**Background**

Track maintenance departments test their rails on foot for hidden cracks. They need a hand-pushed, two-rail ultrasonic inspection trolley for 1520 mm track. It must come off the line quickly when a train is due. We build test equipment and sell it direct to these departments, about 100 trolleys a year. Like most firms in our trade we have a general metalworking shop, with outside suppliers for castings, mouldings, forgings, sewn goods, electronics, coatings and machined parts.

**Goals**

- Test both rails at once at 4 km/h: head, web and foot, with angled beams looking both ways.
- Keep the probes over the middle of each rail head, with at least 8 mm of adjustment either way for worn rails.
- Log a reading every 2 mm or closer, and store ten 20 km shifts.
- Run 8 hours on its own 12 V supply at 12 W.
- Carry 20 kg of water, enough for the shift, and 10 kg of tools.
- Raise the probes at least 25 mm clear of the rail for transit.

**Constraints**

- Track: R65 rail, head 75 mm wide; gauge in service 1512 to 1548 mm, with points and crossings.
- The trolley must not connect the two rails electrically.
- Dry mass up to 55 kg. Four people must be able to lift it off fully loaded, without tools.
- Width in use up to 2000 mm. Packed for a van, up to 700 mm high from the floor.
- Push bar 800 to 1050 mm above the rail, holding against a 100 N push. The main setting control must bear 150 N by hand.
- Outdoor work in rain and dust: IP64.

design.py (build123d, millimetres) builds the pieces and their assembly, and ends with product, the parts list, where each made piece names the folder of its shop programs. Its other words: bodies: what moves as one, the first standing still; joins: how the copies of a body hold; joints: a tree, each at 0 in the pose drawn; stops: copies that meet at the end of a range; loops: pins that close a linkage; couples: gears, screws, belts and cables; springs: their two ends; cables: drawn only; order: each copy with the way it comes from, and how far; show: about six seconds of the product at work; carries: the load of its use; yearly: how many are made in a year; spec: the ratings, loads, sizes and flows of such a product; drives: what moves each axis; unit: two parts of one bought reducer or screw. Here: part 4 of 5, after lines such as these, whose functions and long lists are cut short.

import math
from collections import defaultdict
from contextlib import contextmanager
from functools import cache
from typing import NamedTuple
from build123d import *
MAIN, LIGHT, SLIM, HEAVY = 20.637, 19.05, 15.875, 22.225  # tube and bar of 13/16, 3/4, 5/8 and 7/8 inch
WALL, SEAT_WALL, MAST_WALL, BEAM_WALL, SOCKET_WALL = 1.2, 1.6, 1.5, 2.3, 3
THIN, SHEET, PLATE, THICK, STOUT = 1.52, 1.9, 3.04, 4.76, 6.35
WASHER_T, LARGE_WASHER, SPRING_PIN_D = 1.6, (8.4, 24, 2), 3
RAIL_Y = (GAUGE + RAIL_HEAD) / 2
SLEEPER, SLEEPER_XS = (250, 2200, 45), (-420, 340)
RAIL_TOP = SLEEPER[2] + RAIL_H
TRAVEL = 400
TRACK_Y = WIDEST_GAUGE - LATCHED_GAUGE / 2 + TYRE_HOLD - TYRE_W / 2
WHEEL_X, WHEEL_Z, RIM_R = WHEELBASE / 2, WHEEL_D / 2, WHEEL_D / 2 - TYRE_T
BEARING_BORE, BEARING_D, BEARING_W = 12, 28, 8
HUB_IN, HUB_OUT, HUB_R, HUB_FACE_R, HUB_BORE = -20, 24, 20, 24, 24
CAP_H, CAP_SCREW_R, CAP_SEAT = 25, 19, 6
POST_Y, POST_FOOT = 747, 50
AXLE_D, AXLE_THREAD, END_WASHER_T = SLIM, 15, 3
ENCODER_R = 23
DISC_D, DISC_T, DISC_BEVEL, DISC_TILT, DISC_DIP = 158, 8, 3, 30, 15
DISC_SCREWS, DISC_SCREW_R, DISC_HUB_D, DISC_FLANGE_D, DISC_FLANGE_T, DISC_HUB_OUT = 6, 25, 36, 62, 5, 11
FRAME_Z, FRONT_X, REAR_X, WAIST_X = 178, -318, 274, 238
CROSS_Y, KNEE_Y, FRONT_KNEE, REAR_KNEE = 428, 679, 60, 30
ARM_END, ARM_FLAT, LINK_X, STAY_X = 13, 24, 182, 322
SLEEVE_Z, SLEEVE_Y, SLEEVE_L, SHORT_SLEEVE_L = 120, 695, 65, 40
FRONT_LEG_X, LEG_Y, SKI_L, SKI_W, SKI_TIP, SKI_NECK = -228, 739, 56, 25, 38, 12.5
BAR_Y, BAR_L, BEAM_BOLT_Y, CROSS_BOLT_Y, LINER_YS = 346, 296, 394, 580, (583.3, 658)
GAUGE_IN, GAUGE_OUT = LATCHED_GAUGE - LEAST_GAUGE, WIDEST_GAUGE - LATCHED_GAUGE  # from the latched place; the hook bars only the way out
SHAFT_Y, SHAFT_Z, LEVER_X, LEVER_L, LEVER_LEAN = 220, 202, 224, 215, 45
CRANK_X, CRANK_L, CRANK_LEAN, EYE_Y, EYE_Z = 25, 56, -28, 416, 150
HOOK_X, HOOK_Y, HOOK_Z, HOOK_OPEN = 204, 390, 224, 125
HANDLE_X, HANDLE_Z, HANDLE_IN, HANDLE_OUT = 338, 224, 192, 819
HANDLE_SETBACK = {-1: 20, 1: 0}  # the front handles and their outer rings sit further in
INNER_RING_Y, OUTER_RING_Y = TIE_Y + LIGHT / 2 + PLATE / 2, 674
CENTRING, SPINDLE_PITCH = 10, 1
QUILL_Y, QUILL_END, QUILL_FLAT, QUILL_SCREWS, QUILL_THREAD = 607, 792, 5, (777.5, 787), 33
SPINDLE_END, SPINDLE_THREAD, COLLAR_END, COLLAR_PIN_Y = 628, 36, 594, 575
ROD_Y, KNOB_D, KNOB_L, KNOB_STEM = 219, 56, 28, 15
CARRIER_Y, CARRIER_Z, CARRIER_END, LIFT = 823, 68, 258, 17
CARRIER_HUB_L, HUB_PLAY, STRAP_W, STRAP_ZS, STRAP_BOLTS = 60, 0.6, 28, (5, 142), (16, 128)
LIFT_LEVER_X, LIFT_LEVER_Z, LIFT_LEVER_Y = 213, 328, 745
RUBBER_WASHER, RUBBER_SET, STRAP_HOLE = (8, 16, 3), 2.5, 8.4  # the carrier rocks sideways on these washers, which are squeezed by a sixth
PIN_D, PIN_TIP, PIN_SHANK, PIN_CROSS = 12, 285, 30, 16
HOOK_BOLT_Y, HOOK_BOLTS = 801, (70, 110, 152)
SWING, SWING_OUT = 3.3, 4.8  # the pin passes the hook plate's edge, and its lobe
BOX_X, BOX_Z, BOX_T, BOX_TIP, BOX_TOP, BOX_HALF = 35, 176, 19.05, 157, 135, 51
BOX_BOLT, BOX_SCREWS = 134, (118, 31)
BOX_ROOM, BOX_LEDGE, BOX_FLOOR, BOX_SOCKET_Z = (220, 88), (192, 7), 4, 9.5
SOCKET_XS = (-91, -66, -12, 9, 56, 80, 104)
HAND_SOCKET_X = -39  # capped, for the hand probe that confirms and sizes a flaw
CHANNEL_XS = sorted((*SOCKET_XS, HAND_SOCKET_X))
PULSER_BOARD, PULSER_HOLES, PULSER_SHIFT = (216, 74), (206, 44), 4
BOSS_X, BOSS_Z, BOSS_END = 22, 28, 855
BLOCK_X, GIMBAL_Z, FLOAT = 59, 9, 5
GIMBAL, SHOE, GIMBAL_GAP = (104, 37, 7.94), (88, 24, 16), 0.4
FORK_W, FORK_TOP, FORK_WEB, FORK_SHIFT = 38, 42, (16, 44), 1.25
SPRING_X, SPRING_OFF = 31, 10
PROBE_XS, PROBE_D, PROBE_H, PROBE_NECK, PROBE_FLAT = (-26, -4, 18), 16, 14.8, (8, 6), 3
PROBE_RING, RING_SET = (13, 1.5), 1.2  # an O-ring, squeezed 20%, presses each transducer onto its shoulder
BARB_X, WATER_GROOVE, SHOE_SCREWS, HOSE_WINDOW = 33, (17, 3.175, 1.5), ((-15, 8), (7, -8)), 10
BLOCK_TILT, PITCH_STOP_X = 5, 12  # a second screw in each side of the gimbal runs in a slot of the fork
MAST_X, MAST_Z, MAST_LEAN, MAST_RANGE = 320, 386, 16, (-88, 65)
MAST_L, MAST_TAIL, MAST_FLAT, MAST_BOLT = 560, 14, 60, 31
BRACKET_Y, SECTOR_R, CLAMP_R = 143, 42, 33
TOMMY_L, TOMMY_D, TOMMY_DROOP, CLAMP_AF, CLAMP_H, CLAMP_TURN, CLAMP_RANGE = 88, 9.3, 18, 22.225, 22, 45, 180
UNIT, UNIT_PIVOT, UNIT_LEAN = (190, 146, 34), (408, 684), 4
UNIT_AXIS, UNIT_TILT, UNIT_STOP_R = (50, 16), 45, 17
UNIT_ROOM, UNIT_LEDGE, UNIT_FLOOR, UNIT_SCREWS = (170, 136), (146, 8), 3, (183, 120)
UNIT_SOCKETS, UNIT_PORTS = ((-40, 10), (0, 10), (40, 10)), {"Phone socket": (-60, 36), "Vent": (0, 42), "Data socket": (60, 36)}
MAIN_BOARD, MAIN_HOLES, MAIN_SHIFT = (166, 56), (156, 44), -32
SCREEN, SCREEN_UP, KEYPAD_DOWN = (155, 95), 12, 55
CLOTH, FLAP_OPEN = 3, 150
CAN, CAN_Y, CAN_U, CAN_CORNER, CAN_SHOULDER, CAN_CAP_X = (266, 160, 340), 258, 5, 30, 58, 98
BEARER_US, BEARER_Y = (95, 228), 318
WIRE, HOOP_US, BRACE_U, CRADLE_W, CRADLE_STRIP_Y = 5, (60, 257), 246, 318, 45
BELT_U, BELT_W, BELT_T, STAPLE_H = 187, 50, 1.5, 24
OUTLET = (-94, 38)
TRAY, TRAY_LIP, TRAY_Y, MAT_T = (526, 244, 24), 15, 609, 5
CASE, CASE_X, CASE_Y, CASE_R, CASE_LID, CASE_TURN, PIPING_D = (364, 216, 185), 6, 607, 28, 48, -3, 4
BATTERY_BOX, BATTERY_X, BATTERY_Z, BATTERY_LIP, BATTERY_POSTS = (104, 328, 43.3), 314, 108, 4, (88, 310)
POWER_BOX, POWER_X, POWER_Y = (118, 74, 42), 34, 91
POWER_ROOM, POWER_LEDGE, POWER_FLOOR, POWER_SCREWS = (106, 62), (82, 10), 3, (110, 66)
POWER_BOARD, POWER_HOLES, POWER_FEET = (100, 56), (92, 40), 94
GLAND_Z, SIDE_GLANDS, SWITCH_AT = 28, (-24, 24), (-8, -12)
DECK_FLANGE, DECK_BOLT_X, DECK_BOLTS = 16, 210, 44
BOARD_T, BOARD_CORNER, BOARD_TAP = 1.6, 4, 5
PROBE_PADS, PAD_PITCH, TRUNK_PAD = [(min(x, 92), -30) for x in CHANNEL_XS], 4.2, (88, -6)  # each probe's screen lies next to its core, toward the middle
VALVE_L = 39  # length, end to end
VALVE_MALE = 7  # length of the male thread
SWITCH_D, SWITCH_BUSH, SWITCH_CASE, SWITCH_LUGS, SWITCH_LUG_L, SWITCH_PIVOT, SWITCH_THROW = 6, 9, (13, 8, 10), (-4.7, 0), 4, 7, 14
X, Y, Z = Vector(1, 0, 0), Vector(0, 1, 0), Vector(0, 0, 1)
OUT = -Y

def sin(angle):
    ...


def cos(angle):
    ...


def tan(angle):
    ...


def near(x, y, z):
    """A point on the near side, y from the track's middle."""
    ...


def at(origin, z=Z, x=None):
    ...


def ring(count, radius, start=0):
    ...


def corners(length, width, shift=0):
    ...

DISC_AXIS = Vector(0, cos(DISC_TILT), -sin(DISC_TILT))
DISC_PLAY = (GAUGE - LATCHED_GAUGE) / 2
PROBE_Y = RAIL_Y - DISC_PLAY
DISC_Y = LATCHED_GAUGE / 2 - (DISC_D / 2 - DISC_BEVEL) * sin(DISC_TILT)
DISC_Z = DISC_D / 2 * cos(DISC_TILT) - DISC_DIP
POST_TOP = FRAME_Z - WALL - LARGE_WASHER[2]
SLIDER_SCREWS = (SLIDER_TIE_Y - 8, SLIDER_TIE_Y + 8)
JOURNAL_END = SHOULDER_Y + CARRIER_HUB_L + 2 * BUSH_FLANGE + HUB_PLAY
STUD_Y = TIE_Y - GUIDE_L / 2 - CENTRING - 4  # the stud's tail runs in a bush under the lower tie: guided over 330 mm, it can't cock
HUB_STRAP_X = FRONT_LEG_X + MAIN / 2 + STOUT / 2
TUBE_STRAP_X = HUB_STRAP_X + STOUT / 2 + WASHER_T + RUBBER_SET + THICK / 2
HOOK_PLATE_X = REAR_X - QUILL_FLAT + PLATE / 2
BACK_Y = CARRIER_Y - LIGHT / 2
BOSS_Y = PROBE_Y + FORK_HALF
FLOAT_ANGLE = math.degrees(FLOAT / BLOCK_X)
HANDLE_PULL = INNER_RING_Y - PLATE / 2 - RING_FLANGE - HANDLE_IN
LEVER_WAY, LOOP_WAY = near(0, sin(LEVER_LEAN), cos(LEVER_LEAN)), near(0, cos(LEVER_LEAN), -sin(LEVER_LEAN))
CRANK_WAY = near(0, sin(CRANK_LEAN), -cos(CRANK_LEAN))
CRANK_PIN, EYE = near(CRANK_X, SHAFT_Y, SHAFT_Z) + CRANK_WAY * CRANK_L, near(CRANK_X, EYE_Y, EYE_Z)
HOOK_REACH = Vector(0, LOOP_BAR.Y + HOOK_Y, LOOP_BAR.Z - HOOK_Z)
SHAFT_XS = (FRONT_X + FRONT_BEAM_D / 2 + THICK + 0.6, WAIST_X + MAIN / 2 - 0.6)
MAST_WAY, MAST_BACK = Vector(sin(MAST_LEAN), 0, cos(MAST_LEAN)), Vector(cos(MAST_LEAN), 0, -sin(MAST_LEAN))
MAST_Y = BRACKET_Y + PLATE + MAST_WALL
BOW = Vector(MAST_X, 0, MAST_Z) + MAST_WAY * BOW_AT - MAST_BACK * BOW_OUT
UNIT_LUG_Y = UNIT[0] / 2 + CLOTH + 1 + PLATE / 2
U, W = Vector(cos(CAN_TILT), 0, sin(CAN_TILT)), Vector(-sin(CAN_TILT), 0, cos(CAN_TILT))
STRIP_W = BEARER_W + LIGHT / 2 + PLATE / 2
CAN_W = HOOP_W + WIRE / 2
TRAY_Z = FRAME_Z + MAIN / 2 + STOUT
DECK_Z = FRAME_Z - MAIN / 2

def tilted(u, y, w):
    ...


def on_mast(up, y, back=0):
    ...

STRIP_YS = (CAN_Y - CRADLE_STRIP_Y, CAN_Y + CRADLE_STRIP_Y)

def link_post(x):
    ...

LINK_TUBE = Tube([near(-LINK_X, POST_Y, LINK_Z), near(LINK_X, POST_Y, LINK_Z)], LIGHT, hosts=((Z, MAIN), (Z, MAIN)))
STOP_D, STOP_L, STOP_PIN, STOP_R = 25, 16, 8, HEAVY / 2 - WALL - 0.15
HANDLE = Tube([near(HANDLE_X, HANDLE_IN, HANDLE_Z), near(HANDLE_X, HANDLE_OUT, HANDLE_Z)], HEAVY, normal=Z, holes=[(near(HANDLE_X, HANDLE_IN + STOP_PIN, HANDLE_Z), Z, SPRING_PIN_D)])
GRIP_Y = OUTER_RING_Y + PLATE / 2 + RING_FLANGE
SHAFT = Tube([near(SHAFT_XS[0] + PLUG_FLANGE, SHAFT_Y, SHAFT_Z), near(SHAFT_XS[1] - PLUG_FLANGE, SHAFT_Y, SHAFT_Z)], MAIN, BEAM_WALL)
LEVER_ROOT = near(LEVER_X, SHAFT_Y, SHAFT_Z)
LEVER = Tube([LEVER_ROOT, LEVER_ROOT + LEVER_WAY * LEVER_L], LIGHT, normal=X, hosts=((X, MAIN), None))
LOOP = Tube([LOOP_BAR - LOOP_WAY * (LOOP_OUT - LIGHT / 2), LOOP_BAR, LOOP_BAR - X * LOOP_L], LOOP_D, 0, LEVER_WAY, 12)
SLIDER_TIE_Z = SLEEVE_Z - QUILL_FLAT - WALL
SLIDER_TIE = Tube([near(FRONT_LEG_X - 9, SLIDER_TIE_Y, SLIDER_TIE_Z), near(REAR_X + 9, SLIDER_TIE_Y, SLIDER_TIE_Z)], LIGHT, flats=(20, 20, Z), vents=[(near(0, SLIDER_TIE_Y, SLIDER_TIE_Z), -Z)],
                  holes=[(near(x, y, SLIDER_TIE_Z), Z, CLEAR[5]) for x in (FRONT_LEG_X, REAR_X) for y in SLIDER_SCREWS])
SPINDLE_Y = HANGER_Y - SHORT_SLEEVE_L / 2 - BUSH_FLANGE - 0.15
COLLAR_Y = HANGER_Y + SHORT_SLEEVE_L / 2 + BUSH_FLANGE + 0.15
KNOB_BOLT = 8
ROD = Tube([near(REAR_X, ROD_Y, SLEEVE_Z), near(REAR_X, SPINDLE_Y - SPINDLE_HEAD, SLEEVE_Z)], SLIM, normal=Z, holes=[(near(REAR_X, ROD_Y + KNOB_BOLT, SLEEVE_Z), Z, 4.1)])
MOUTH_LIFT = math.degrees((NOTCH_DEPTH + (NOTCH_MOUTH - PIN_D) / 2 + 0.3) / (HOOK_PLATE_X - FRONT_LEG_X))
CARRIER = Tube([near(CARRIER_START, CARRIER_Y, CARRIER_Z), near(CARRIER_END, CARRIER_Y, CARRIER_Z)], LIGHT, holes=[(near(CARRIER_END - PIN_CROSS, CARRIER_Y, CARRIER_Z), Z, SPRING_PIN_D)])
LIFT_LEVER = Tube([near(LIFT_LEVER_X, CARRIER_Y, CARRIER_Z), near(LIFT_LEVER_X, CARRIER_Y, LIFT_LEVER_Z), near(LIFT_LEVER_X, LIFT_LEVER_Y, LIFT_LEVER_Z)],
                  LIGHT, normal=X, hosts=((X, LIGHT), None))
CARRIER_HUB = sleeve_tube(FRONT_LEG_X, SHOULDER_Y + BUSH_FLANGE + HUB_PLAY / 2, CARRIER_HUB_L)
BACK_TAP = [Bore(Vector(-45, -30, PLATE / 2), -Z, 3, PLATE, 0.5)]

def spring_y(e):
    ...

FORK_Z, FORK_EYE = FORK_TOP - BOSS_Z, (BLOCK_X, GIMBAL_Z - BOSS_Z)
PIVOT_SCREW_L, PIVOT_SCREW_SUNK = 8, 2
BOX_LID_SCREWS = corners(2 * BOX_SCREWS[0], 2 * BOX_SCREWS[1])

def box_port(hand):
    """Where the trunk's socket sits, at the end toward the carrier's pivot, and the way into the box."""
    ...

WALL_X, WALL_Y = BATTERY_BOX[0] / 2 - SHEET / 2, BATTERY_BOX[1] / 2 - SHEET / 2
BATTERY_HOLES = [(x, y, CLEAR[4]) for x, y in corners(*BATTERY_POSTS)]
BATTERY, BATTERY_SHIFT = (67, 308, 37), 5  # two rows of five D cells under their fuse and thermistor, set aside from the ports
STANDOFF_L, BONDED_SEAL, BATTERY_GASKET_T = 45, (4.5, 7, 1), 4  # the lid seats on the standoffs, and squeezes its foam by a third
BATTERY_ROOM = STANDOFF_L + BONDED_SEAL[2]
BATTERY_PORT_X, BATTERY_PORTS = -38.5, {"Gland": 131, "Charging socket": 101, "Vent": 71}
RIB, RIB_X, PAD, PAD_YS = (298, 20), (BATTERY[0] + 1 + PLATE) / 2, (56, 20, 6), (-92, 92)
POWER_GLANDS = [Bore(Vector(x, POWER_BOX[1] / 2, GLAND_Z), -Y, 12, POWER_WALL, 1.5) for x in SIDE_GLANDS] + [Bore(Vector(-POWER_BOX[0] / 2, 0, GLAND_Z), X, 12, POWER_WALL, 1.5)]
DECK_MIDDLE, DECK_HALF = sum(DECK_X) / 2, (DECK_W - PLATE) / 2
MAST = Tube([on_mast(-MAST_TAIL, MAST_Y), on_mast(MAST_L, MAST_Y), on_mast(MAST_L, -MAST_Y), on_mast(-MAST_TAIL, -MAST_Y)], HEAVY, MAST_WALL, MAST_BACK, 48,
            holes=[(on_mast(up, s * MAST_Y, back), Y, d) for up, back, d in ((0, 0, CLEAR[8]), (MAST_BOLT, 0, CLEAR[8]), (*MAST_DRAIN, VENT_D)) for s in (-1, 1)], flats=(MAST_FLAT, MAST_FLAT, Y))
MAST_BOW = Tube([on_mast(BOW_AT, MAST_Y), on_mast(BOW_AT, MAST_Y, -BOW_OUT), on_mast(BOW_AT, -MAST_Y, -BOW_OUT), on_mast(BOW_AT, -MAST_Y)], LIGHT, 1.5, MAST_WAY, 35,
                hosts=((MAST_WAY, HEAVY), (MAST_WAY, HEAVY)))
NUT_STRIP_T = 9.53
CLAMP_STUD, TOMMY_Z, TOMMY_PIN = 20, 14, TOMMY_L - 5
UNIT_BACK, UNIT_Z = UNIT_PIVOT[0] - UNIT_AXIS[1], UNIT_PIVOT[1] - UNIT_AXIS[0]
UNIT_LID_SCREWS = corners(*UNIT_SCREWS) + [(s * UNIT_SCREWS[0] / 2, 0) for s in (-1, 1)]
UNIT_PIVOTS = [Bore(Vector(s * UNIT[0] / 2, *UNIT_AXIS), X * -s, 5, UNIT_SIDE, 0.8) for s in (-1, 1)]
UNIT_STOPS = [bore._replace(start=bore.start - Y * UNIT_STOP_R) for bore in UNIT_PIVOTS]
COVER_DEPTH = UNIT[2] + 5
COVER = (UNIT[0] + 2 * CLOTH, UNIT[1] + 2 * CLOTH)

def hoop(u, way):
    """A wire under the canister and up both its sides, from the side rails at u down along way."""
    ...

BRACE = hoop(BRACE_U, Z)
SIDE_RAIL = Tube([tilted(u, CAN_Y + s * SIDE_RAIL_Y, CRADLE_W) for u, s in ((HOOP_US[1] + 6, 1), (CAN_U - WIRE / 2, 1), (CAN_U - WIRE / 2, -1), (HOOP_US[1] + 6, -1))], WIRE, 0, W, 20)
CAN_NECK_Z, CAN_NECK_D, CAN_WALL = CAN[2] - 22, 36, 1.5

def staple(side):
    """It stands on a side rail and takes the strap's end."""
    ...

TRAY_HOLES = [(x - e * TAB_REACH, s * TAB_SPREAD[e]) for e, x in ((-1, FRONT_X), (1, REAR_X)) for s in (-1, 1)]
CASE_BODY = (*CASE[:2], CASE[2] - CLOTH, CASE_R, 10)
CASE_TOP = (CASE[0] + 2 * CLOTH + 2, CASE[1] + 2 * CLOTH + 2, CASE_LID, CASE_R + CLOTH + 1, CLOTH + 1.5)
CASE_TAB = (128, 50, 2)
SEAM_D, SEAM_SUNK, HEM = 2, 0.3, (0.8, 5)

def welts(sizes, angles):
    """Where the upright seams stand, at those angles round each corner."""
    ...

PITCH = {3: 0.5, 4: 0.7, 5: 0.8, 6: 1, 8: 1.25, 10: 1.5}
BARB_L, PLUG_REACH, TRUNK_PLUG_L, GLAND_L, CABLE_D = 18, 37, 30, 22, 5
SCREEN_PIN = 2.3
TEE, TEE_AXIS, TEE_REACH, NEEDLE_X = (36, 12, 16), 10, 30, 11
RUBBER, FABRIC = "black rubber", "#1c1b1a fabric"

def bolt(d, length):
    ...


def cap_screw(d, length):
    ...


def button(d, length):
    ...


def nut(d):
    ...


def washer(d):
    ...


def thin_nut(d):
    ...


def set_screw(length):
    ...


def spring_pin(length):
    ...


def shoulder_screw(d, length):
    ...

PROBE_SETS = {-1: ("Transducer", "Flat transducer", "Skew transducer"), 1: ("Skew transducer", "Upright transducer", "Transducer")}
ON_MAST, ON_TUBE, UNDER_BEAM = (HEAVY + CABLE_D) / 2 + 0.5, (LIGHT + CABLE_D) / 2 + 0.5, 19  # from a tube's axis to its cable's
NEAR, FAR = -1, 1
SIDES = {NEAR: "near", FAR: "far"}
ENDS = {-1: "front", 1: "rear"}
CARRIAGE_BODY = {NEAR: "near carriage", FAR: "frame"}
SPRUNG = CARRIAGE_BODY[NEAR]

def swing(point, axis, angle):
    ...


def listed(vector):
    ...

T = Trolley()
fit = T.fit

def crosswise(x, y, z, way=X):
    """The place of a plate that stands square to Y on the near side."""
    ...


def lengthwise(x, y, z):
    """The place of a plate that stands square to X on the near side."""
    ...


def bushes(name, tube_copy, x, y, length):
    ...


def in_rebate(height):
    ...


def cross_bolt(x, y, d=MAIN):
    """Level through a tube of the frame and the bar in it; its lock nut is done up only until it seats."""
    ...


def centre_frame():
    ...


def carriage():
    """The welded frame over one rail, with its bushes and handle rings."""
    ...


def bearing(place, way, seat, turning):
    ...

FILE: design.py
def wheel_set(e, parts):
    fixed, name = T.body, f"{SIDES[T.side]} {ENDS[e]}"
    x, wheel, disc = e * WHEEL_X, f"{name} wheel", f"{name} guide disc"
    hub, face = at(near(x, TRACK_Y, WHEEL_Z), OUT), at(near(x, DISC_Y, DISC_Z), DISC_AXIS, X)
    counts = (T.side, e) == (NEAR, -1)
    with T.aside("wheel post", X * e, 60):
        post = fit("Wheel post", at(near(x, POST_Y, POST_FOOT), Z, OUT))
        fit("Wheel axle", hub * Pos(0, 0, HUB_IN), weld=post)
        fit("Disc axle", face * Pos(0, 0, DISC_T - 2 * BEARING_W), weld=post)
        fit("Large washer M8", at(near(x, POST_Y, POST_TOP)), travel=10)
        if counts:
            parts["reader"] = fit("Encoder reader", at(near(x, POST_Y - HEAVY / 2, WHEEL_Z + ENCODER_R), Y))
    fit(bolt(8, 14), at(near(x, POST_Y, POST_FOOT - THICK), -Z), travel=20)
    fit(washer(8), at(near(x, POST_Y, FRAME_Z + WALL)), travel=10)
    fit(bolt(8, 20), at(near(x, POST_Y, FRAME_Z + WALL + WASHER_T)), travel=25)
    with T.aside("guide disc", DISC_AXIS, 50):
        boss = fit("Disc hub", face, body=disc)
        for k in (2, 1):
            bearing(face * Pos(0, 0, DISC_T - k * BEARING_W), DISC_AXIS, boss, disc)
        fit("Guide disc", face, body=disc)
        fit("Disc plate", face * Pos(0, 0, DISC_T + THIN / 2), DISC_AXIS, body=disc)
        for u, v in ring(DISC_SCREWS, DISC_SCREW_R):
            fit(button(4, 14), face * Pos(u, v, DISC_T + THIN), travel=20, body=disc)
    fit("End washer", face * Pos(0, 0, DISC_T), travel=20)
    fit(nut(8), face * Pos(0, 0, DISC_T + END_WASHER_T), travel=20)
    with T.aside("wheel", OUT, 80):
        rim = fit("Wheel", hub, body=wheel)
        fit("Tyre", hub, body=wheel, glue=rim)
        bearing(hub * Pos(0, 0, HUB_IN), Y, rim, wheel)
        fit("Bearing spacer", hub * Pos(0, 0, HUB_IN + BEARING_W), travel=50)
        bearing(hub * Pos(0, 0, HUB_OUT - BEARING_W), OUT, rim, wheel)
        if counts:
            fit("Encoder ring", hub * Pos(0, 0, HUB_IN), Y, body=wheel, glue=rim)
    fit("End washer", hub * Pos(0, 0, HUB_OUT), travel=20)
    fit(nut(8), hub * Pos(0, 0, HUB_OUT + END_WASHER_T), travel=20)
    fit("Hub cap", hub * Pos(0, 0, HUB_OUT), body=wheel)
    for u, v in ring(3, CAP_SCREW_R):
        fit(cap_screw(4, 14), hub * Pos(u, v, HUB_OUT + CAP_SEAT), travel=35, body=wheel)
    with T.now(NEAR):
        T.joint(wheel, "hinge", fixed, Vector(x, parts["side"] * TRACK_Y, WHEEL_Z), Y)
    T.joint(disc, "hinge", fixed, face.position, DISC_AXIS)


def side_link():
    with T.aside("side link", OUT, 60):
        link = fit("Link tube", LINK_TUBE, Z)
        for e in ENDS:
            post = fit("Link post", link_post(e * LINK_X), X * e, weld=link)
            fit("Tube nut", at(near(e * LINK_X, POST_Y, FRAME_Z - WALL)), weld=post)
    for e in ENDS:
        fit(washer(8), at(near(e * LINK_X, POST_Y, FRAME_Z + WALL)), travel=10)
        fit(bolt(8, 20), at(near(e * LINK_X, POST_Y, FRAME_Z + WALL + WASHER_T)), travel=25)


def centring(parts):
    """The knob's spindle draws the quill along Y; the tie takes the carrier's pivot stud with it."""
    fixed, side = T.body, SIDES[T.side]
    knob, slider = f"{side} centring knob", f"{side} centring"
    with T.now(body=knob):
        with T.aside("spindle", Y, 400):
            rod_copy = fit("Centring rod", ROD, Z)
            spindle = fit("Spindle", at(near(REAR_X, SPINDLE_Y, SLEEVE_Z), OUT), weld=rod_copy)  # with 309L filler
        collar = fit("Spindle collar", at(near(REAR_X, COLLAR_Y, SLEEVE_Z), OUT), travel=80)
        fit(spring_pin(16), at(near(REAR_X, COLLAR_PIN_Y, SLEEVE_Z), X), travel=20, press=[collar, spindle])
    with T.now(body=slider):
        quill = fit(f"{side.capitalize()} quill", at(near(REAR_X, QUILL_Y, SLEEVE_Z), OUT, -Z), travel=170)
        fit("Pivot stud", at(near(FRONT_LEG_X, STUD_Y, SLEEVE_Z), OUT, -Z), travel=370)
        tie = fit("Slider tie", SLIDER_TIE, -Z, 30)
        for x in (FRONT_LEG_X, REAR_X):
            for y in SLIDER_SCREWS:
                fit(cap_screw(5, 12), at(near(x, y, SLIDER_TIE_Z - WALL), -Z), travel=15)
        gusset_x = REAR_X - QUILL_FLAT - STOUT
        gusset = fit("Gusset", lengthwise(gusset_x + STOUT / 2, CARRIER_Y, SLEEVE_Z), OUT, 60)
        for y in QUILL_SCREWS:
            fit(cap_screw(5, 16), at(near(gusset_x, y, SLEEVE_Z), -X), travel=20)
    T.joint(knob, "hinge", fixed, near(REAR_X, ROD_Y, SLEEVE_Z), OUT)
    T.joint(slider, "slide", fixed, near(REAR_X, SLEEVE_Y, SLEEVE_Z), OUT, (-CENTRING, CENTRING))
    T.couples.append({"follows": slider, "drive": knob, "ratio": -SPINDLE_PITCH / 360, "between": [quill, spindle]})
    T.joints[-2]["range"] = [-360 * CENTRING / SPINDLE_PITCH, 360 * CENTRING / SPINDLE_PITCH]
    T.stop(slider, CENTRING, tie, parts["slide"][0])
    T.stop(slider, -CENTRING, gusset, parts["slide"][1])
    return slider


def centring_knob():
    with T.now(body=f"{SIDES[T.side]} centring knob"):
        fit("Centring knob", at(near(REAR_X, ROD_Y, SLEEVE_Z), Y, Z), travel=KNOB_STEM + 1)
        fit(button(4, 22), at(near(REAR_X, ROD_Y + KNOB_BOLT, SLEEVE_Z + SLIM / 2)), travel=25)
        fit(nut(4), at(near(REAR_X, ROD_Y + KNOB_BOLT, SLEEVE_Z - SLIM / 2), -Z), travel=10)


def side_box(parts):
    box = T.place(crosswise(BOX_X, BACK_Y, BOX_Z), "x")
    lid_z = BOX_T + PLATE
    with T.aside("side box", Z, 60, box):
        parts["box"] = fit(f"{SIDES[T.side].capitalize()} box", Pos(), on=box)
        fit("Pulser board", Pos(0, PULSER_SHIFT, BOX_LEDGE[1]), on=box)
        for x, y in corners(*PULSER_HOLES, PULSER_SHIFT):
            fit(button(3, 5), Pos(x, y, BOX_LEDGE[1] + BOARD_T), on=box)
        *sockets, spare = [at((x, -BOX_HALF, BOX_SOCKET_Z), -Y, X * -math.copysign(1, x)) for x in (*SOCKET_XS, HAND_SOCKET_X)]
        for name in ("Probe socket", "Socket cap"):
            fit(name, spare, travel=15, on=box)
        port, way = box_port(T.side)
        for name, place in [*(("Probe", s) for s in sockets), ("Trunk", at(port, -way, Z))]:
            fit(f"{name} socket", place, travel=15, on=box)
            parts[name + " plugs"].append(fit(f"{name} plug", place, travel=10, on=box))
        fit("Box gasket", in_rebate(BOX_T), on=box, glue=parts["box"])
        fit("Box lid", Pos(0, 0, lid_z - PLATE / 2), on=box)
        for x, y in BOX_LID_SCREWS:
            fit(button(4, 10), Pos(x, y, lid_z), on=box)
    for s in (-1, 1):
        fit(bolt(10, 40), Pos(s * BOX_BOLT, 0, lid_z), travel=45, on=box)
        fit(nut(10), at((s * BOX_BOLT, 0, -PLATE), -Z), travel=20, on=box)


def probe_block(e, name, parts):
    """A gimbal frame on two shoulder screws in the fork, with two more as its stops, and in it, on two pivot screws, the shoe with three transducers."""
    block = T.place(at(near(BOSS_X + e * BLOCK_X, PROBE_Y + e * FORK_SHIFT, 0), Z, -X))
    aim = Rot(0, 0, 90 * (e + 1))
    with T.aside("probe block", -Z, 40, block):
        with T.now(body=f"{name} roll"):
            fit("Shoe", Pos(), on=block)
            parts["probes"] += [[fit(kind, Pos(x, 0, 0) * aim, on=block) for x, kind in zip(PROBE_XS, PROBE_SETS[e])]]
            for x in PROBE_XS:
                fit("Probe ring", Pos(x, 0, SHOE[2] - RING_SET / 2), on=block)
            fit("Probe cap", Pos(PROBE_XS[1], 0, SHOE[2] + SHEET / 2) * aim * Pos(-PROBE_XS[1], 0), on=block)
            for x, y in SHOE_SCREWS:
                fit(button(3, 8), Pos(x, y, SHOE[2] + SHEET), on=block)
            parts["barbs"].append(fit("Shoe barb", Pos(BARB_X, 0, SHOE[2]), on=block))
        with T.now(body=f"{name} pitch"):
            fit("Gimbal", Pos(0, 0, GIMBAL_Z) * aim, -Z, on=block)
            for s in (-1, 1):
                fit("Pivot screw", at((s * (GIMBAL[0] / 2 - PIVOT_SCREW_SUNK), 0, GIMBAL_Z), X * s), travel=15, on=block)
    screws = [fit(shoulder_screw(4, 3), at((x, s * GIMBAL[1] / 2, GIMBAL_Z), Y * s), travel=15, on=block, body=f"{name} pitch") for x in (0, e * PITCH_STOP_X) for s in (-1, 1)]
    return screws[-1]


def carrier(slider):
    """One hand on its lever draws the pin out of a notch, swings it outward past the hook plate's edge, and sets it in the other notch."""
    side = SIDES[T.side]
    lift, latch, hub_body, body, parts = f"{side} lift", f"{side} latch", f"{side} carrier hub", f"{side} carrier", defaultdict(list)
    raised, pivot, boss_axis = T.side == FAR, near(FRONT_LEG_X, CARRIER_Y, SLEEVE_Z), near(BOSS_X, PROBE_Y, BOSS_Z)
    low = -LIFT * raised
    parts["pose"] = swing(pivot, OUT, -low)
    with T.now(pose=parts["pose"], body=body), T.aside("carrier", OUT, 130):
        beam = fit("Carrier tube", CARRIER, Z)
        hangers = [fit("Boss hanger", lengthwise(BOSS_X + e * (MAIN + PLATE) / 2, CARRIER_Y, CARRIER_Z), X * e, 260, weld=beam) for e in ENDS]
        fit("Boss", at(near(BOSS_X, BOSS_Y, BOSS_Z), OUT), weld=hangers)
        for e in ENDS:
            fit(f"{ENDS[e].capitalize()} spring seat", at(near(BOSS_X + e * SPRING_X, spring_y(e), CARRIER_Z)), Y, weld=beam)
        lever = fit("Lift lever", LIFT_LEVER, Z, weld=beam)
        fit("Back plate", crosswise(BOX_X, BACK_Y - PLATE / 2, BOX_Z), Y, weld=[beam, lever])
        fit("Tube strap", lengthwise(TUBE_STRAP_X, CARRIER_Y, SLEEVE_Z), -X, weld=beam)
        fit("Lever cap", at(near(LIFT_LEVER_X, LIFT_LEVER_Y, LIFT_LEVER_Z), Y), travel=20, press=lever)
        pin = fit("Latch pin", at(near(CARRIER_END, CARRIER_Y, CARRIER_Z), X, Z))
        fit(spring_pin(20), at(near(CARRIER_END - PIN_CROSS, CARRIER_Y, CARRIER_Z)), travel=25, press=[beam, pin])
        with T.now(body=hub_body):
            seats = [at(near(HUB_STRAP_X + STOUT / 2, CARRIER_Y, z), X) for z in STRAP_BOLTS]
            for seat in seats:
                fit("Strap sleeve", seat * Pos(0, 0, WASHER_T), travel=15)
                for way, z in ((-X, 0), (X, RUBBER_SET + THICK)):
                    rubber = fit("Rubber washer", seat * Pos(0, 0, WASHER_T + z + (RUBBER_SET - RUBBER_WASHER[2]) / 2), way, 10)
                fit(washer(6), seat, -X, 10)
            with T.aside("carrier hub", -X, 30):
                hub = fit("Carrier hub", CARRIER_HUB, Z)
                fit("Hub strap", lengthwise(HUB_STRAP_X, CARRIER_Y, SLEEVE_Z), X, weld=hub)
                bushes("Pivot bush", hub, FRONT_LEG_X, -CARRIER_HUB.path[0].Y, CARRIER_HUB_L)
            for seat in seats:
                fit(washer(6), seat * Pos(0, 0, WASHER_T + THICK + 2 * RUBBER_SET), travel=10)
                fit(bolt(6, 20), seat * Pos(0, 0, 2 * WASHER_T + THICK + 2 * RUBBER_SET), travel=22)
        side_box(parts)
        parts["tee"] = fit("Hose tee", at(near(BOX_X + BACK_TAP[0].start.X, BACK_Y - PLATE, BOX_Z + BACK_TAP[0].start.Y), Y, -X), travel=10)
        hanging = {e: swing(boss_axis, Y * e, FLOAT_ANGLE * raised) for e in ENDS}
        forks, nuts = {}, {}
        for e in ENDS:
            name, x = f"{side} {ENDS[e]} block", BOSS_X + e * SPRING_X
            fit(button(4, 40), at(near(x, spring_y(e), CARRIER_Z + THICK / 2)), travel=45)
            T.spring(fit("Hanging probe spring" if raised else "Probe spring", at(near(x, spring_y(e), CARRIER_Z - THICK / 2), -Z)), body, f"{name} float")
            with T.now(pose=hanging[e]):
                forks[e] = fit("Probe fork", at(near(BOSS_X, PROBE_Y + e * FORK_SHIFT, BOSS_Z), Z, X * e), -Z, body=f"{name} float")
            nuts[e] = fit(nut(4), at(near(x, spring_y(e), BOSS_Z + (FORK_Z - SHEET) / cos(FLOAT_ANGLE) - (SPRING_X + 3.5) * tan(FLOAT_ANGLE)), -Z, Y), travel=15)
        fit("Arm pin", at(near(BOSS_X, BOSS_Y, BOSS_Z), OUT), Y, 110)
        fit("Large washer M8", at(near(BOSS_X, BOSS_END, BOSS_Z), OUT), travel=20)
        fit(nut(8), at(near(BOSS_X, BOSS_END + LARGE_WASHER[2], BOSS_Z), OUT), travel=20)
        for e in ENDS:
            name, centre = f"{side} {ENDS[e]} block", near(BOSS_X + e * BLOCK_X, PROBE_Y + e * FORK_SHIFT, GIMBAL_Z)
            after = {} if raised else {"after": {lift: LIFT}}
            with T.now(pose=hanging[e]):
                stop_screw = probe_block(e, name, parts)
                hung = 0 if raised else -FLOAT_ANGLE
                T.joint(f"{name} float", "hinge", body, boss_axis, Y * -e * -T.side, (hung, hung + 2 * FLOAT_ANGLE), holds_by="load", **after)
                T.stop(f"{name} float", hung, forks[e], nuts[e])
                T.joint(f"{name} pitch", "hinge", f"{name} float", centre, Y, (-BLOCK_TILT, BLOCK_TILT), holds_by="load", **after)
                for end in (-BLOCK_TILT, BLOCK_TILT):
                    T.stop(f"{name} pitch", end, stop_screw, forks[e])
                T.joint(f"{name} roll", "hinge", f"{name} pitch", centre, X, (-BLOCK_TILT, BLOCK_TILT), holds_by="load", **after)
        T.joint(latch, "hinge", hub_body, near(TUBE_STRAP_X, CARRIER_Y, CARRIER_Z), Z * T.side, (0, SWING_OUT), moves=body, flexes=rubber, after={lift: low + LIFT + MOUTH_LIFT})
    with T.now(body=slider):
        fit("End washer", at(near(FRONT_LEG_X, JOURNAL_END, SLEEVE_Z), OUT), travel=20)
        fit(nut(8), at(near(FRONT_LEG_X, JOURNAL_END + END_WASHER_T, SLEEVE_Z), OUT), travel=20)
        hook = fit(f"{side.capitalize()} hook plate", lengthwise(HOOK_PLATE_X, CARRIER_Y, 0), Vector(cos(LIFT * raised), 0, sin(LIFT * raised)), 40)
        for z in HOOK_BOLTS:
            fit(bolt(5, 10), at(near(HOOK_PLATE_X + PLATE / 2, HOOK_BOLT_Y, z), X), travel=12)
    floating = {f"{side} {end} block float": FLOAT_ANGLE for end in ENDS.values() if raised}
    T.joint(lift, "hinge", slider, pivot, Y * T.side, (low, low + LIFT + MOUTH_LIFT), moves=hub_body, after={latch: SWING_OUT, **floating}, holds_by=[pin, hook])
    return parts


def handles(parts):
    for e in ENDS:
        name, fixed = f"{SIDES[T.side]} {ENDS[e]} handle", T.body
        x, back = e * HANDLE_X, HANDLE_SETBACK[e]
        with T.now(body=name):
            bar = fit("Handle", Pos(x - HANDLE_X, back, 0) * HANDLE.place, OUT, 520)
            grip = fit("Grip", at(near(x, GRIP_Y - back, HANDLE_Z), OUT), travel=150, press=bar)
            end = fit("Handle stop", at(near(x, HANDLE_IN - back, HANDLE_Z), Y, Z), travel=20)
            fit(spring_pin(22), at(near(x, HANDLE_IN + STOP_PIN - back, HANDLE_Z)), travel=25, press=[bar, end])
        T.joint(name, "slide", fixed, near(x, OUTER_RING_Y - back, HANDLE_Z), OUT, (0, HANDLE_PULL + back), holds_by=[parts["drag"][e], bar])
        T.stop(name, 0, grip, parts["ring"][e, 1])
        T.stop(name, HANDLE_PULL + back, end, parts["ring"][e, -1])


def tray():
    frame = T.place(at(near(0, TRAY_Y, TRAY_Z)))
    pan = fit("Tray", Pos(), on=frame)
    for x, y in TRAY_HOLES:
        fit(button(5, 8), Pos(x, y, SHEET), on=frame)
    return fit("Tray mat", Pos(0, 0, SHEET + MAT_T / 2), on=frame, glue=pan)


def spreader_lever():
    with T.now(body="spreader lever"):
        with T.aside("spreader lever", OUT, 220):
            shaft = fit("Lever shaft", SHAFT, Z)
            fit("Crank", at(near(CRANK_X, SHAFT_Y, SHAFT_Z), X, CRANK_WAY), -X, 340, weld=shaft)
            for x, e in zip(SHAFT_XS, ENDS):
                fit("Shaft nut", at(near(x, SHAFT_Y, SHAFT_Z), X * e), weld=shaft)
            lever = fit("Spreader lever", LEVER, LEVER_WAY, weld=shaft)
            loop = fit("Lever loop", LOOP, LOOP_WAY, weld=lever)
            fit("Lever cap", at(LEVER.path[1], LEVER_WAY), travel=20, press=lever)
        for x, e in zip(SHAFT_XS, ENDS):
            fit(shoulder_screw(10, 6), at(near(x, SHAFT_Y, SHAFT_Z), X * e), travel=20)
    return loop


def spreader_linkage(loop):
    seat = X * (STOUT / 2)
    beside = seat + X * (0.4 + PLATE / 2)
    fit("Spreader link", at(CRANK_PIN + beside, X, (EYE - CRANK_PIN).normalized()), body="spreader link", travel=20)
    for point, body in ((CRANK_PIN, "spreader lever"), (EYE, SPRUNG)):
        fit(shoulder_screw(6, 4), at(point + seat, X), travel=15, body=body)
        fit(thin_nut(5), at(point - seat, -X), travel=8, body=body)
    pivot = near(HOOK_X, HOOK_Y, HOOK_Z)
    hook = fit("Spreader hook", at(pivot + beside, X, HOOK_REACH.normalized()), X.cross(HOOK_REACH), 30, body="spreader hook")
    fit(shoulder_screw(8, 4), at(pivot + seat, X), travel=15, body=SPRUNG)
    fit(thin_nut(6), at(pivot - seat, -X), travel=8, body=SPRUNG)
    T.joint("spreader lever", "hinge", "frame", LEVER_ROOT, X, holds_by=[hook, loop])
    T.joint("spreader link", "hinge", "spreader lever", CRANK_PIN, X)
    T.joint("spreader hook", "hinge", SPRUNG, pivot, X, (0, HOOK_OPEN), holds_by="hand")
    T.loops.append({"between": ["spreader link", SPRUNG], "at": T.spot(EYE), "axis": [1, 0, 0]})
    T.stop("spreader hook", 0, hook, loop)

def battery_box():
    base = T.place(at(near(BATTERY_X, 0, BATTERY_Z + PLATE)))
    with T.aside("battery tub", X, 130):
        floor = fit("Battery base", Pos(0, 0, -PLATE / 2), on=base)
        wall = fit("Battery wall", at((0, 0, BATTERY_BOX[2] / 2), X, Y), on=base, weld=floor)
        fit("Battery front", at((-WALL_X, 0, BATTERY_BOX[2] / 2), X, Y), -X, on=base, weld=[floor, wall])
        for name, y in BATTERY_PORTS.items():
            fit(name, at((BATTERY_PORT_X, y, -PLATE), -Z), on=base)
            fit("Gland nut", Pos(BATTERY_PORT_X, y, 0) * Rot(0, 0, 30), travel=60, on=base)
        for y in PAD_YS:
            fit("Battery pad", Pos(BATTERY_SHIFT, y, PAD[2] / 2), travel=60, on=base, glue=floor)
        for x, y, _ in BATTERY_HOLES:
            fit("Bonded seal", Pos(x, y, 0), travel=50, on=base)
            fit("Standoff", Pos(x, y, BONDED_SEAL[2]), travel=50, on=base)
        fit("Battery", Pos(BATTERY_SHIFT, 0, (BATTERY_ROOM - BATTERY[2]) / 2), travel=60, on=base)
    for x, y, _ in BATTERY_HOLES:
        fit(button(4, 16), at((x, y, -PLATE - THICK), -Z), travel=20, on=base)
    with T.aside("battery lid", Z, RIB[1] + 4):
        lid = fit("Battery lid", Pos(0, 0, BATTERY_ROOM + PLATE / 2), on=base)
        for s in (-1, 1):
            fit("Lid rib", at((BATTERY_SHIFT + s * RIB_X, 0, BATTERY_ROOM - RIB[1] / 2), X, Y), -Z, on=base, weld=lid)
        for s in (-1, 1):
            fit("Cross rib", at((BATTERY_SHIFT, s * (BATTERY[1] + 1 + PLATE) / 2, BATTERY_ROOM - RIB[1] / 2), Y, X), -Z, on=base, weld=lid)
        fit("Battery gasket", Pos(0, 0, BATTERY_ROOM - BATTERY_GASKET_T / 2), -Z, on=base, glue=lid)
        for y in PAD_YS:
            fit("Battery pad", Pos(BATTERY_SHIFT, y, BATTERY_ROOM - PAD[2] / 2), -Z, on=base, glue=lid)
    for x, y, _ in BATTERY_HOLES:
        fit("Sealing screw", Pos(x, y, BATTERY_ROOM + PLATE), travel=15, on=base)


def power_box():
    box, top = T.place(at(near(POWER_X, POWER_Y, DECK_Z))), POWER_BOX[2] + SHEET
    with T.aside("power box", -Z, 100):
        housing = fit("Power box", Pos(), on=box)
        fit("Power board", Pos(0, 0, POWER_LEDGE[1]), on=box)
        for x, y in corners(*POWER_HOLES):
            fit(button(3, 5), Pos(x, y, POWER_LEDGE[1] + BOARD_T), on=box)
        for bore in POWER_GLANDS:
            fit("Gland", at(bore.start, -bore.way, Z), travel=15, on=box)
        fit("Power gasket", in_rebate(POWER_BOX[2]), on=box, glue=housing)
        with T.aside("power lid", Z, 30):
            fit("Power lid", Pos(0, 0, top - SHEET / 2), on=box)
            switch = Pos(*SWITCH_AT, top - SHEET)
            switch_body = fit("Switch body", switch, -Z, 25, on=box)
            lever = fit("Switch lever", switch * Pos(0, 0, SWITCH_PIVOT) * Rot(0, -SWITCH_THROW / 2, 0), on=box, body="main switch", together=True)
            fit("Switch nut", switch * Pos(0, 0, SHEET), travel=25, on=box)
        for x, y in corners(*POWER_SCREWS):
            fit(button(3, 8), Pos(x, y, top), on=box)
        fit("Deck", at((DECK_MIDDLE - POWER_X, 0, -PLATE / 2), Z, -Y), -Z, on=box)
        for s in (-1, 1):
            fit(button(4, 8), at((s * POWER_FEET / 2, 0, -PLATE), -Z), on=box)
    for s in (-1, 1):
        fit(cap_screw(5, 10), at(near(DECK_BOLT_X, POWER_Y + s * DECK_BOLTS / 2, DECK_Z - PLATE), -Z), travel=15)
    T.joint("main switch", "hinge", "frame", T.where[lever].position - Z * RAIL_TOP, Y, (0, SWITCH_THROW), holds_by=[lever, switch_body])
    return housing


def canister():
    side = SIDES[T.side]
    with T.aside("cradle", W, 60):
        strips = [fit("Cradle strip", at(tilted(0, y, STRIP_W), W, U), W) for y in STRIP_YS]
        hoops = [fit(name, spec, W, weld=strips) for name, spec in (("Cradle hoop", hoop(HOOP_US[0], W)), ("Cradle brace", BRACE), ("Cradle hoop", hoop(HOOP_US[1], W)))]
        rail = fit("Cradle rail", SIDE_RAIL, W, weld=hoops)
        staples = [fit("Strap staple", staple(s), W, weld=rail) for s in (-1, 1)]
    for u in BEARER_US:
        for y in STRIP_YS:
            fit(button(5, 10), at(tilted(u, y, STRIP_W + PLATE / 2), W), travel=15)
    frame = T.place(at(tilted(CAN_U, CAN_Y, CAN_W + CAN[0] / 2), U, W))
    fit("Canister", Pos(), X, 120, on=frame, rests=hoops)
    fit("Canister cap", Pos(CAN_CAP_X, 0, CAN_NECK_Z + 1), travel=25, on=frame)
    valve = frame * at((*OUTLET, VALVE_MALE - VALVE_L / 2), X, -Z)
    body = fit("Valve body", Pos(), X, 12, on=valve)
    handle = fit("Valve handle", Pos(), on=valve, body=f"{side} valve", together=True)
    outlet = fit("Valve barb", at((VALVE_L / 2, 0, 0), X), travel=10, on=valve)
    fit("Canister strap", at(tilted(BELT_U, CAN_Y, CRADLE_W), W, Y), how="threaded", tie=staples)
    T.joints.append({"name": f"{side} valve", "type": "hinge", "on": "frame", "moves": f"{side} valve", "at": listed(T.where[handle].position), "axis": listed(-W), "range": [0, 90], "holds_by": [handle, body]})
    return outlet


def display_unit():
    unit, top = T.place(at((UNIT_BACK, 0, UNIT_Z), X, Y)), UNIT[2] + SHEET
    with T.now(body="unit"), T.aside("display unit", X, 120):
        housing = fit("Unit housing", Pos(), on=unit)
        for name, (x, y) in UNIT_PORTS.items():
            fit(name, at((x, y, 0), -Z), on=unit)
            fit("Gland nut", Pos(x, y, UNIT_FLOOR), travel=60, on=unit)
        for x, y in UNIT_SOCKETS:
            fit("Trunk socket", at((x, y, 0), -Z), on=unit)
            fit("Socket nut", Pos(x, y, UNIT_FLOOR), travel=60, on=unit)
        fit("Processor board", Pos(0, MAIN_SHIFT, UNIT_LEDGE[1]), travel=60, on=unit)
        for x, y in corners(*MAIN_HOLES, MAIN_SHIFT):
            fit(button(3, 5), Pos(x, y, UNIT_LEDGE[1] + BOARD_T), travel=60, on=unit)
        fit("Unit gasket", in_rebate(UNIT[2]), on=unit, glue=housing)
        with T.aside("front panel", Z, 30, unit):
            panel = fit("Unit panel", Pos(0, 0, top - SHEET / 2), on=unit)
            fit("Screen", Pos(0, SCREEN_UP, top - SHEET), -Z, on=unit, glue=panel)
            fit("Keypad", Pos(0, -KEYPAD_DOWN, top), on=unit, glue=panel)
        for x, y in UNIT_LID_SCREWS:
            fit(button(3, 8), Pos(x, y, top), on=unit)
        with T.aside("cover", -Z, 80, unit):
            band = fit("Cover band", at((0, 0, COVER_DEPTH / 2), Y, X), on=unit)
            fit("Cover back", Pos(0, 0, -CLOTH / 2), -Z, on=unit, sew=band)
        flap = fit("Cover flap", Pos(0, 0, COVER_DEPTH), on=unit, body="cover flap", sew=band)
        fit("Cover piping", Pos(0, 0, COVER_DEPTH), on=unit, body="cover flap", sew=flap)
        rings = [fit("Friction ring", at(bore.start, -bore.way), on=unit) for bore in UNIT_PIVOTS]
    studs = [fit(set_screw(length), at(bore.start - bore.way * out, -bore.way), travel=19, on=unit, body="unit")
             for bores, length, out in ((UNIT_STOPS, 16, 7), (UNIT_PIVOTS, 25, 15)) for bore in bores]
    for x, y in UNIT_SOCKETS:
        fit("Trunk plug", at((x, y, 0), -Z), travel=10, on=unit, body="unit")
    T.joint("cover flap", "hinge", "unit", Vector(UNIT_BACK + COVER_DEPTH, 0, UNIT_Z + COVER[1] / 2), OUT, (0, FLAP_OPEN), flexes=flap)
    return housing, rings[0], studs[0]


def mast(frame):
    lugs, sectors = [], {}
    with T.now(body="mast"), T.aside("mast", Z, 90):
        legs = fit("Mast", MAST, Z)
        bow = fit("Mast bow", MAST_BOW, -MAST_BACK, weld=legs)
        for side in SIDES:
            with T.now(side):
                lugs.append(fit("Unit lug", crosswise(UNIT_PIVOT[0], UNIT_LUG_Y, UNIT_PIVOT[1]), Vector(UNIT_PIVOT[0] - BOW.X, 0, UNIT_PIVOT[1] - BOW.Z), weld=bow))
        for side in SIDES:
            with T.now(side):
                sectors[side] = fit("Sector", crosswise(MAST_X, BRACKET_Y + PLATE / 2, MAST_Z), Y)
                fit(washer(8), at(on_mast(MAST_BOLT, MAST_Y + MAST_WALL), OUT), travel=10)
                fit(bolt(8, 20), at(on_mast(MAST_BOLT, MAST_Y + MAST_WALL + WASHER_T), OUT), travel=20)
                fit(nut(8), at(on_mast(MAST_BOLT, BRACKET_Y), Y), travel=15)
    clamps = {}
    for side in SIDES:
        with T.now(side):
            name, head = f"{SIDES[side]} mast clamp", near(MAST_X, BRACKET_Y + PLATE + WASHER_T, MAST_Z - CLAMP_R)
            fit("Nut strip", crosswise(MAST_X, BRACKET_Y - THICK - NUT_STRIP_T / 2, MAST_Z), Y, 20)
            fit("Nylon washer M8", at(on_mast(0, MAST_Y + MAST_WALL), OUT), travel=10)
            fit(bolt(8, 35), at(on_mast(0, MAST_Y + MAST_WALL + WASHER_T), OUT), travel=38)
            fit(nut(8), at(on_mast(0, BRACKET_Y - THICK - NUT_STRIP_T), Y), travel=15)
            fit(washer(8), at(head + Y * WASHER_T, OUT), travel=10)
            way = Vector(-side * cos(TOMMY_DROOP), 0, -sin(TOMMY_DROOP))
            screw = fit("Clamp screw", at(head, OUT, way.cross(OUT)), travel=24, body=name)
            bar, neck, slide = f"{SIDES[side]} tommy bar", head + OUT * TOMMY_Z - way * (CLAMP_AF / 2), TOMMY_PIN - SPRING_PIN_D / 2 - CLAMP_AF
            tommy = fit("Tommy bar", at(neck, way, Y), -way, TOMMY_L + 2, body=bar)
            keeper = fit(spring_pin(12), at(neck + way * TOMMY_PIN, OUT), travel=14, body=bar, press=tommy)
            # The screw turns on and out when its bar is slid across to pass the bridge; the range is one stroke of the bar
            T.joint(name, "screw", "frame", head, OUT, (0, CLAMP_RANGE), pitch=PITCH[8])
            T.joint(bar, "slide", name, neck, -way, (0, slide), holds_by="hand")
            T.stop(bar, 0, tommy, screw)
            T.stop(bar, slide, keeper, screw)
            clamps[name] = CLAMP_TURN
    T.joint("mast", "hinge", "frame", near(MAST_X, 0, MAST_Z), Y, MAST_RANGE, after=clamps, holds_by=[sectors[NEAR], frame["bracket"][NEAR]])
    for end in MAST_RANGE:
        T.stop("mast", end, sectors[FAR], screw)
    pivot = near(UNIT_PIVOT[0], 0, UNIT_PIVOT[1])
    with T.now(pose=swing(pivot, OUT, UNIT_LEAN)):
        housing, friction_ring, pin = display_unit()
    for side in SIDES:
        with T.now(side):
            fit("Star knob", at(near(UNIT_PIVOT[0], UNIT_LUG_Y + PLATE / 2, UNIT_PIVOT[1]), OUT), travel=18, body="unit")
    T.joint("unit", "hinge", "mast", pivot, OUT, (-UNIT_TILT, UNIT_TILT), holds_by=[friction_ring, lugs[0]])
    for end in (-UNIT_TILT, UNIT_TILT):
        T.stop("unit", end, pin, lugs[0])
    return legs, housing


def case(mat):
    floor = TRAY_Z + SHEET + MAT_T
    askew = swing(near(CASE_X, CASE_Y, floor), Z, CASE_TURN)
    with T.aside("case", Z, 60):
        bag = fit("Case", askew * at(near(CASE_X, CASE_Y, floor + CASE_BODY[2]), -Z), Z, rests=mat)
        for x, y in welts(CASE_BODY, (20, 70)):
            fit("Case welt", askew * at(near(CASE_X + x, CASE_Y + y, floor + CASE_BODY[4])), near(x, y, 0), 10, sew=bag)
        for e in ENDS:
            place = askew * lengthwise(CASE_X + e * (CASE[0] + CASE_TAB[2]) / 2, CASE_Y - 24, floor + 80)
            tab = fit("Case tab", place, X * e, sew=bag)
            fit("Buckle", place * Pos(CASE_TAB[0] - 28, 0, 0), Y, 50, sew=tab)
    with T.aside("case lid", Z, 60), T.now(pose=askew, body="case lid"):
        place = at(near(CASE_X, CASE_Y, floor + CASE[2] - CASE_LID))
        lid = fit("Case lid", place)
        fit("Hem", place * Pos(0, 0, HEM[1] / 2), -Z, 10, sew=lid)
        for x, y in welts(CASE_TOP, (45,)):
            fit("Lid welt", place * Pos(x, y, HEM[1]), Vector(x, y, 0), 10, sew=lid)
        fit("Piping", place, sew=lid)
    T.joint("case lid", "slide", SPRUNG, near(CASE_X, CASE_Y, floor + CASE[2]), Z, (0, CASE_LID), loose=True)


sleepers = [fit("Sleeper", Pos(x, DISC_PLAY, -RAIL_TOP)) for x in SLEEPER_XS]
for side in SIDES:
    fit("Rail", Pos(0, DISC_PLAY + side * RAIL_Y, 0), rests=sleepers)
T.joint("travel", "slide", "track", Vector(0, 0, 0), X, (-TRAVEL, TRAVEL), moves=SPRUNG, lifts_off=True, after={"spreader hook": HOOK_OPEN, "gauge": 2 * DISC_PLAY})
# The spring spreads the trolley until the far discs meet their rail, which on the widest track is at the slots' ends
T.joint("gauge", "slide", SPRUNG, near(REAR_X, CROSS_Y, FRAME_Z), Y, (-GAUGE_IN, GAUGE_OUT), moves="frame", after={"spreader hook": HOOK_OPEN}, holds_by="load")
CARRIAGES, CARRIERS = {}, {}
with T.now(body="frame"), T.aside("trolley", Z, 150):
    FRAME = centre_frame()
    lever_loop = spreader_lever()
    for side in SIDES:
        with T.now(side, body=CARRIAGE_BODY[side]):
            with T.aside("carriage", OUT, 290):
                CARRIAGES[side] = parts = carriage()
            parts["side"] = side
            for x in (FRONT_X, REAR_X):
                parts["bolt"] = cross_bolt(x, CROSS_BOLT_Y)  # it shuts the liner in, and runs in the near bar's slot
            slider = centring(parts)
            side_link()
            CARRIERS[side] = carrier(slider)
            for e in ENDS:
                wheel_set(e, parts)
    spreader_linkage(lever_loop)
    for side in SIDES:
        with T.now(side):
            centring_knob()
    battery_box()
    POWER_HOUSING = power_box()
    OUTLETS, MATS = {}, {}
    for side in SIDES:
        with T.now(side, body=CARRIAGE_BODY[side]):
            handles(CARRIAGES[side])
            MATS[side] = tray()
        with T.now(side):
            OUTLETS[side] = canister()
    MAST_LEGS, UNIT_HOUSING = mast(FRAME)
    with T.now(body=SPRUNG):
        case(MATS[NEAR])
for end in (-GAUGE_IN, GAUGE_OUT):
    T.stop("gauge", end, CARRIAGES[NEAR]["bolt"], FRAME["bar"][NEAR])


# ================================================================ Cables and hoses
#
# Supply rails
#   12 V, 1 A (3 A fuse): NiMH pack -> battery lead -> power board (fuse, main switch, low-voltage cut-off) -> red lead -> processor board
#     The processor reads the supply, warns at 11 V and closes the record at 10.5 V; at 9.9 V the cut-off opens, and stays open until the main switch is worked again
#   Charging, 3 A at up to 17 V from an outside charger that ends on the fall in voltage or the rise in heat: socket under the battery box -> the pack's second lead (plus, minus, thermistor)
#     The instrument may stay on meanwhile: all that lies on the 12 V rail bears 24 V or more
#   5 V, 0.6 A and 3.3 V, 0.1 A: converters on the processor board, for the screen and the processor
#   12 V, 0.25 A to each side box, through its trunk; the pulser board makes 5 V and the pulse voltage (180 V, 0.25 W at 4 km/h, 0.6 W at most) from it
# Inputs and outputs
#   Transducers, 12: seven coaxial leads a side (the 0 degree probe has two), core and screen each to its pad -> pulser board -> RS-485 in the trunk -> processor board
#     A TVS array guards the RS-485 pair at each trunk port, on the pulser boards and on the processor board, which also ends the pair and biases it to idle
#   Hand probe: an eighth channel of each pulser board, at the capped socket under its side box
#   Alarm: a tone for each rail -> headphone socket in the unit's back, one ear each; both also sound the piezo
#   Distance encoder: 12 V, A and B (open collector, pulled up to 3.3 V) -> encoder lead -> power board -> red lead -> timer input of the processor
#   Record: 4 GB on the processor board, 16 shifts of 20 km at 12 bytes a step -> USB -> capped data socket in the unit's back
#   Screen: flat cable, 5 V and serial. Keypad: flat tail, 2 x 4 matrix. The main switch cuts everything; there are no drives to stop.
# Water, about 10 ml a minute to each shoe: canister -> ball valve -> hose -> tee with a needle throttle for each shoe -> a barb, a bore and a groove in the sole at its nose

COAX_D, LEAD_D, HOSE_D = 2, 3, 6
TRUNK_ANGLE, ENCODER_ANGLE, SLACK = 45, 31, 80  # where they lie under the front tubes, and how far they hang at the gauge slide
HOSE_BOW = 14  # ahead of the front block's barb, for its float
HINGE_LOOP = ((-10, MAST_Y, -60), (-14, 90, -40), (30, 90, -20), (44, 136, -26))  # the near trunk's slack for the mast's swing, inboard of the sector
TILT_LOOP = ((290, 112, -32), (288, 66, -52))  # and for the unit's tilt


def on(copy, x=0, y=0, z=0):
    """A point of a cable, in a copy's own coordinates."""
    return T.owner[copy], (T.where[copy] * Pos(x, y, z)).position


def by(body, point):
    return body, Vector(T.spot(point))


def lay(d, finish, *corners_):
    """A cable from the first point to the last; at those between it bends as widely as there is room for."""
    bodies, points = zip(*corners_)
    ways, gaps = [(b - a).normalized() for a, b in zip(points, points[1:])], [(b - a).length for a, b in zip(points, points[1:])]
    turns = [0, *(tan(a.get_angle(b) / 2) for a, b in zip(ways, ways[1:])), 0]
    through = [[bodies[0], listed(points[0]), listed(ways[0])]]
    for k in range(1, len(points) - 1):
        lead = turns[k] * min(7 * d, *((gaps[i] - 0.3) / (turns[i] + turns[i + 1]) for i in (k - 1, k)))
        through += [[bodies[k], listed(points[k] + way * reach), listed(way)] for way, reach in ((ways[k - 1], -lead), (ways[k], lead))]
    T.cables.append({"d": d, "finish": finish, "through": [*through, [bodies[-1], listed(points[-1]), listed(ways[-1])]]})


def tie(name, tube_copy, point, along, toward):
    fit(name, at(point, along, toward), body=T.owner[tube_copy], how="tied", tie=tube_copy)


def under_beam(y, angle):
    return near(FRONT_X + UNDER_BEAM * sin(angle), y, FRAME_Z - UNDER_BEAM * cos(angle))


def slack(angle):
    """A loop across the gauge slide."""
    return [by(SPRUNG, under_beam(490, angle)), by(SPRUNG, under_beam(CROSS_Y - 6, angle) - Z * SLACK), by("frame", under_beam(354, angle))]


def into_unit(x, y, lead=18):
    return [on(UNIT_HOUSING, x, y, -TRUNK_PLUG_L - lead), on(UNIT_HOUSING, x, y, -TRUNK_PLUG_L)]


def into_power_box(gland, pad):
    return [on(POWER_HOUSING, *(gland.start - gland.way * (GLAND_L + 26))), on(POWER_HOUSING, *pad, GLAND_Z), on(POWER_HOUSING, *pad, POWER_LEDGE[1] + BOARD_T)]


def probe_leads(parts, body):
    """They go round the carrier tube's outer side; the one between the boss's hangers goes down its inner side."""
    plugs = sorted((BOX_X - T.side * x, plug) for x, plug in zip(SOCKET_XS, parts["Probe plugs"]))
    front, rear = (probes[::-1] for probes in parts["probes"])
    ends = [(-1, probe, 0) for probe in front] + [(1, rear[0], 0), (1, rear[1], -1.1), (1, rear[1], 1.1), (1, rear[2], 0)]
    top, neck = BOX_Z - BOX_HALF - PLUG_REACH - 6.4, PROBE_H + PROBE_NECK[1]
    for k, ((x, plug), (e, probe, off)) in enumerate(zip(plugs, ends)):
        # A transducer under its fork's web is reached round the web's outer edge
        aside = FORK_WEB[1] + 5.5 - BLOCK_X + e * (PROBE_XS[0] if e < 0 else PROBE_XS[-1]) if probe in (front[-1], rear[0]) else off
        between, level = abs(x - BOSS_X) < MAIN / 2, FORK_TOP + 5 + 3 * (k % 3)
        way = [by(body, near(x, CARRIER_Y - 28, top)), on(probe, aside, 0, top - 6)] if between else [
            by(body, near(x, CARRIER_Y + 16, top)), by(body, near(x, CARRIER_Y + 16, level)), on(probe, aside, 0, level)]
        way += [on(probe, aside, 0, neck + 13), on(probe, 0, 0, neck + 5)] if aside != off else []
        lay(COAX_D, RUBBER, on(plug, z=PLUG_REACH), by(body, near(x, CARRIER_Y, top)), *way, on(probe, off, 0, neck))
    for x, (pad_x, pad_y) in zip(CHANNEL_XS, PROBE_PADS):
        inward = -math.copysign(1, x)
        for pin, pad, finish in ((0, 0, "white plastic"), (SCREEN_PIN, PAD_PITCH, "black plastic")):
            lay(1, finish, on(parts["box"], x + inward * pin, 10 - BOX_HALF, BOX_SOCKET_Z), on(parts["box"], pad_x + inward * pad, pad_y, BOX_LEDGE[1] + BOARD_T + 0.55))
    port, way = box_port(T.side)
    pad = Vector(T.side * TRUNK_PAD[0], TRUNK_PAD[1], BOX_LEDGE[1] + BOARD_T + 1.4)
    lay(2.6, "grey plastic", *(on(parts["box"], *p) for p in (port + way * 7, port + way * 44, pad)))


def hoses(parts, fixed):
    tee, outlet, ahead = parts["tee"], OUTLETS[T.side], -T.side
    for e, barb_copy in zip(ENDS, parts["barbs"]):
        reach = ahead * (BOX_X + BACK_TAP[0].start.X - BOSS_X - e * BLOCK_X + BARB_X)
        reach += ahead * HOSE_BOW * (e < 0)
        past_seat = on(tee, reach, -70, 32) if e > 0 else on(tee, reach, -60, TEE_AXIS)
        lay(HOSE_D, "clear plastic", on(tee, -e * ahead * TEE_REACH, 0, TEE_AXIS), on(tee, reach, 0, TEE_AXIS), past_seat, on(barb_copy, z=BARB_L + 18), on(barb_copy, z=BARB_L))
    inlet = TEE_AXIS + BARB_L
    lay(HOSE_D, "clear plastic", on(outlet, z=BARB_L), on(outlet, z=BARB_L + 42), by("frame", near(-190, 370, 80)), by(fixed, near(-140, 490, 146)),
        by(fixed, near(-120, 721, 146)), on(tee, ahead * 50, 0, inlet + 26), on(tee, z=inlet + 26), on(tee, z=inlet))
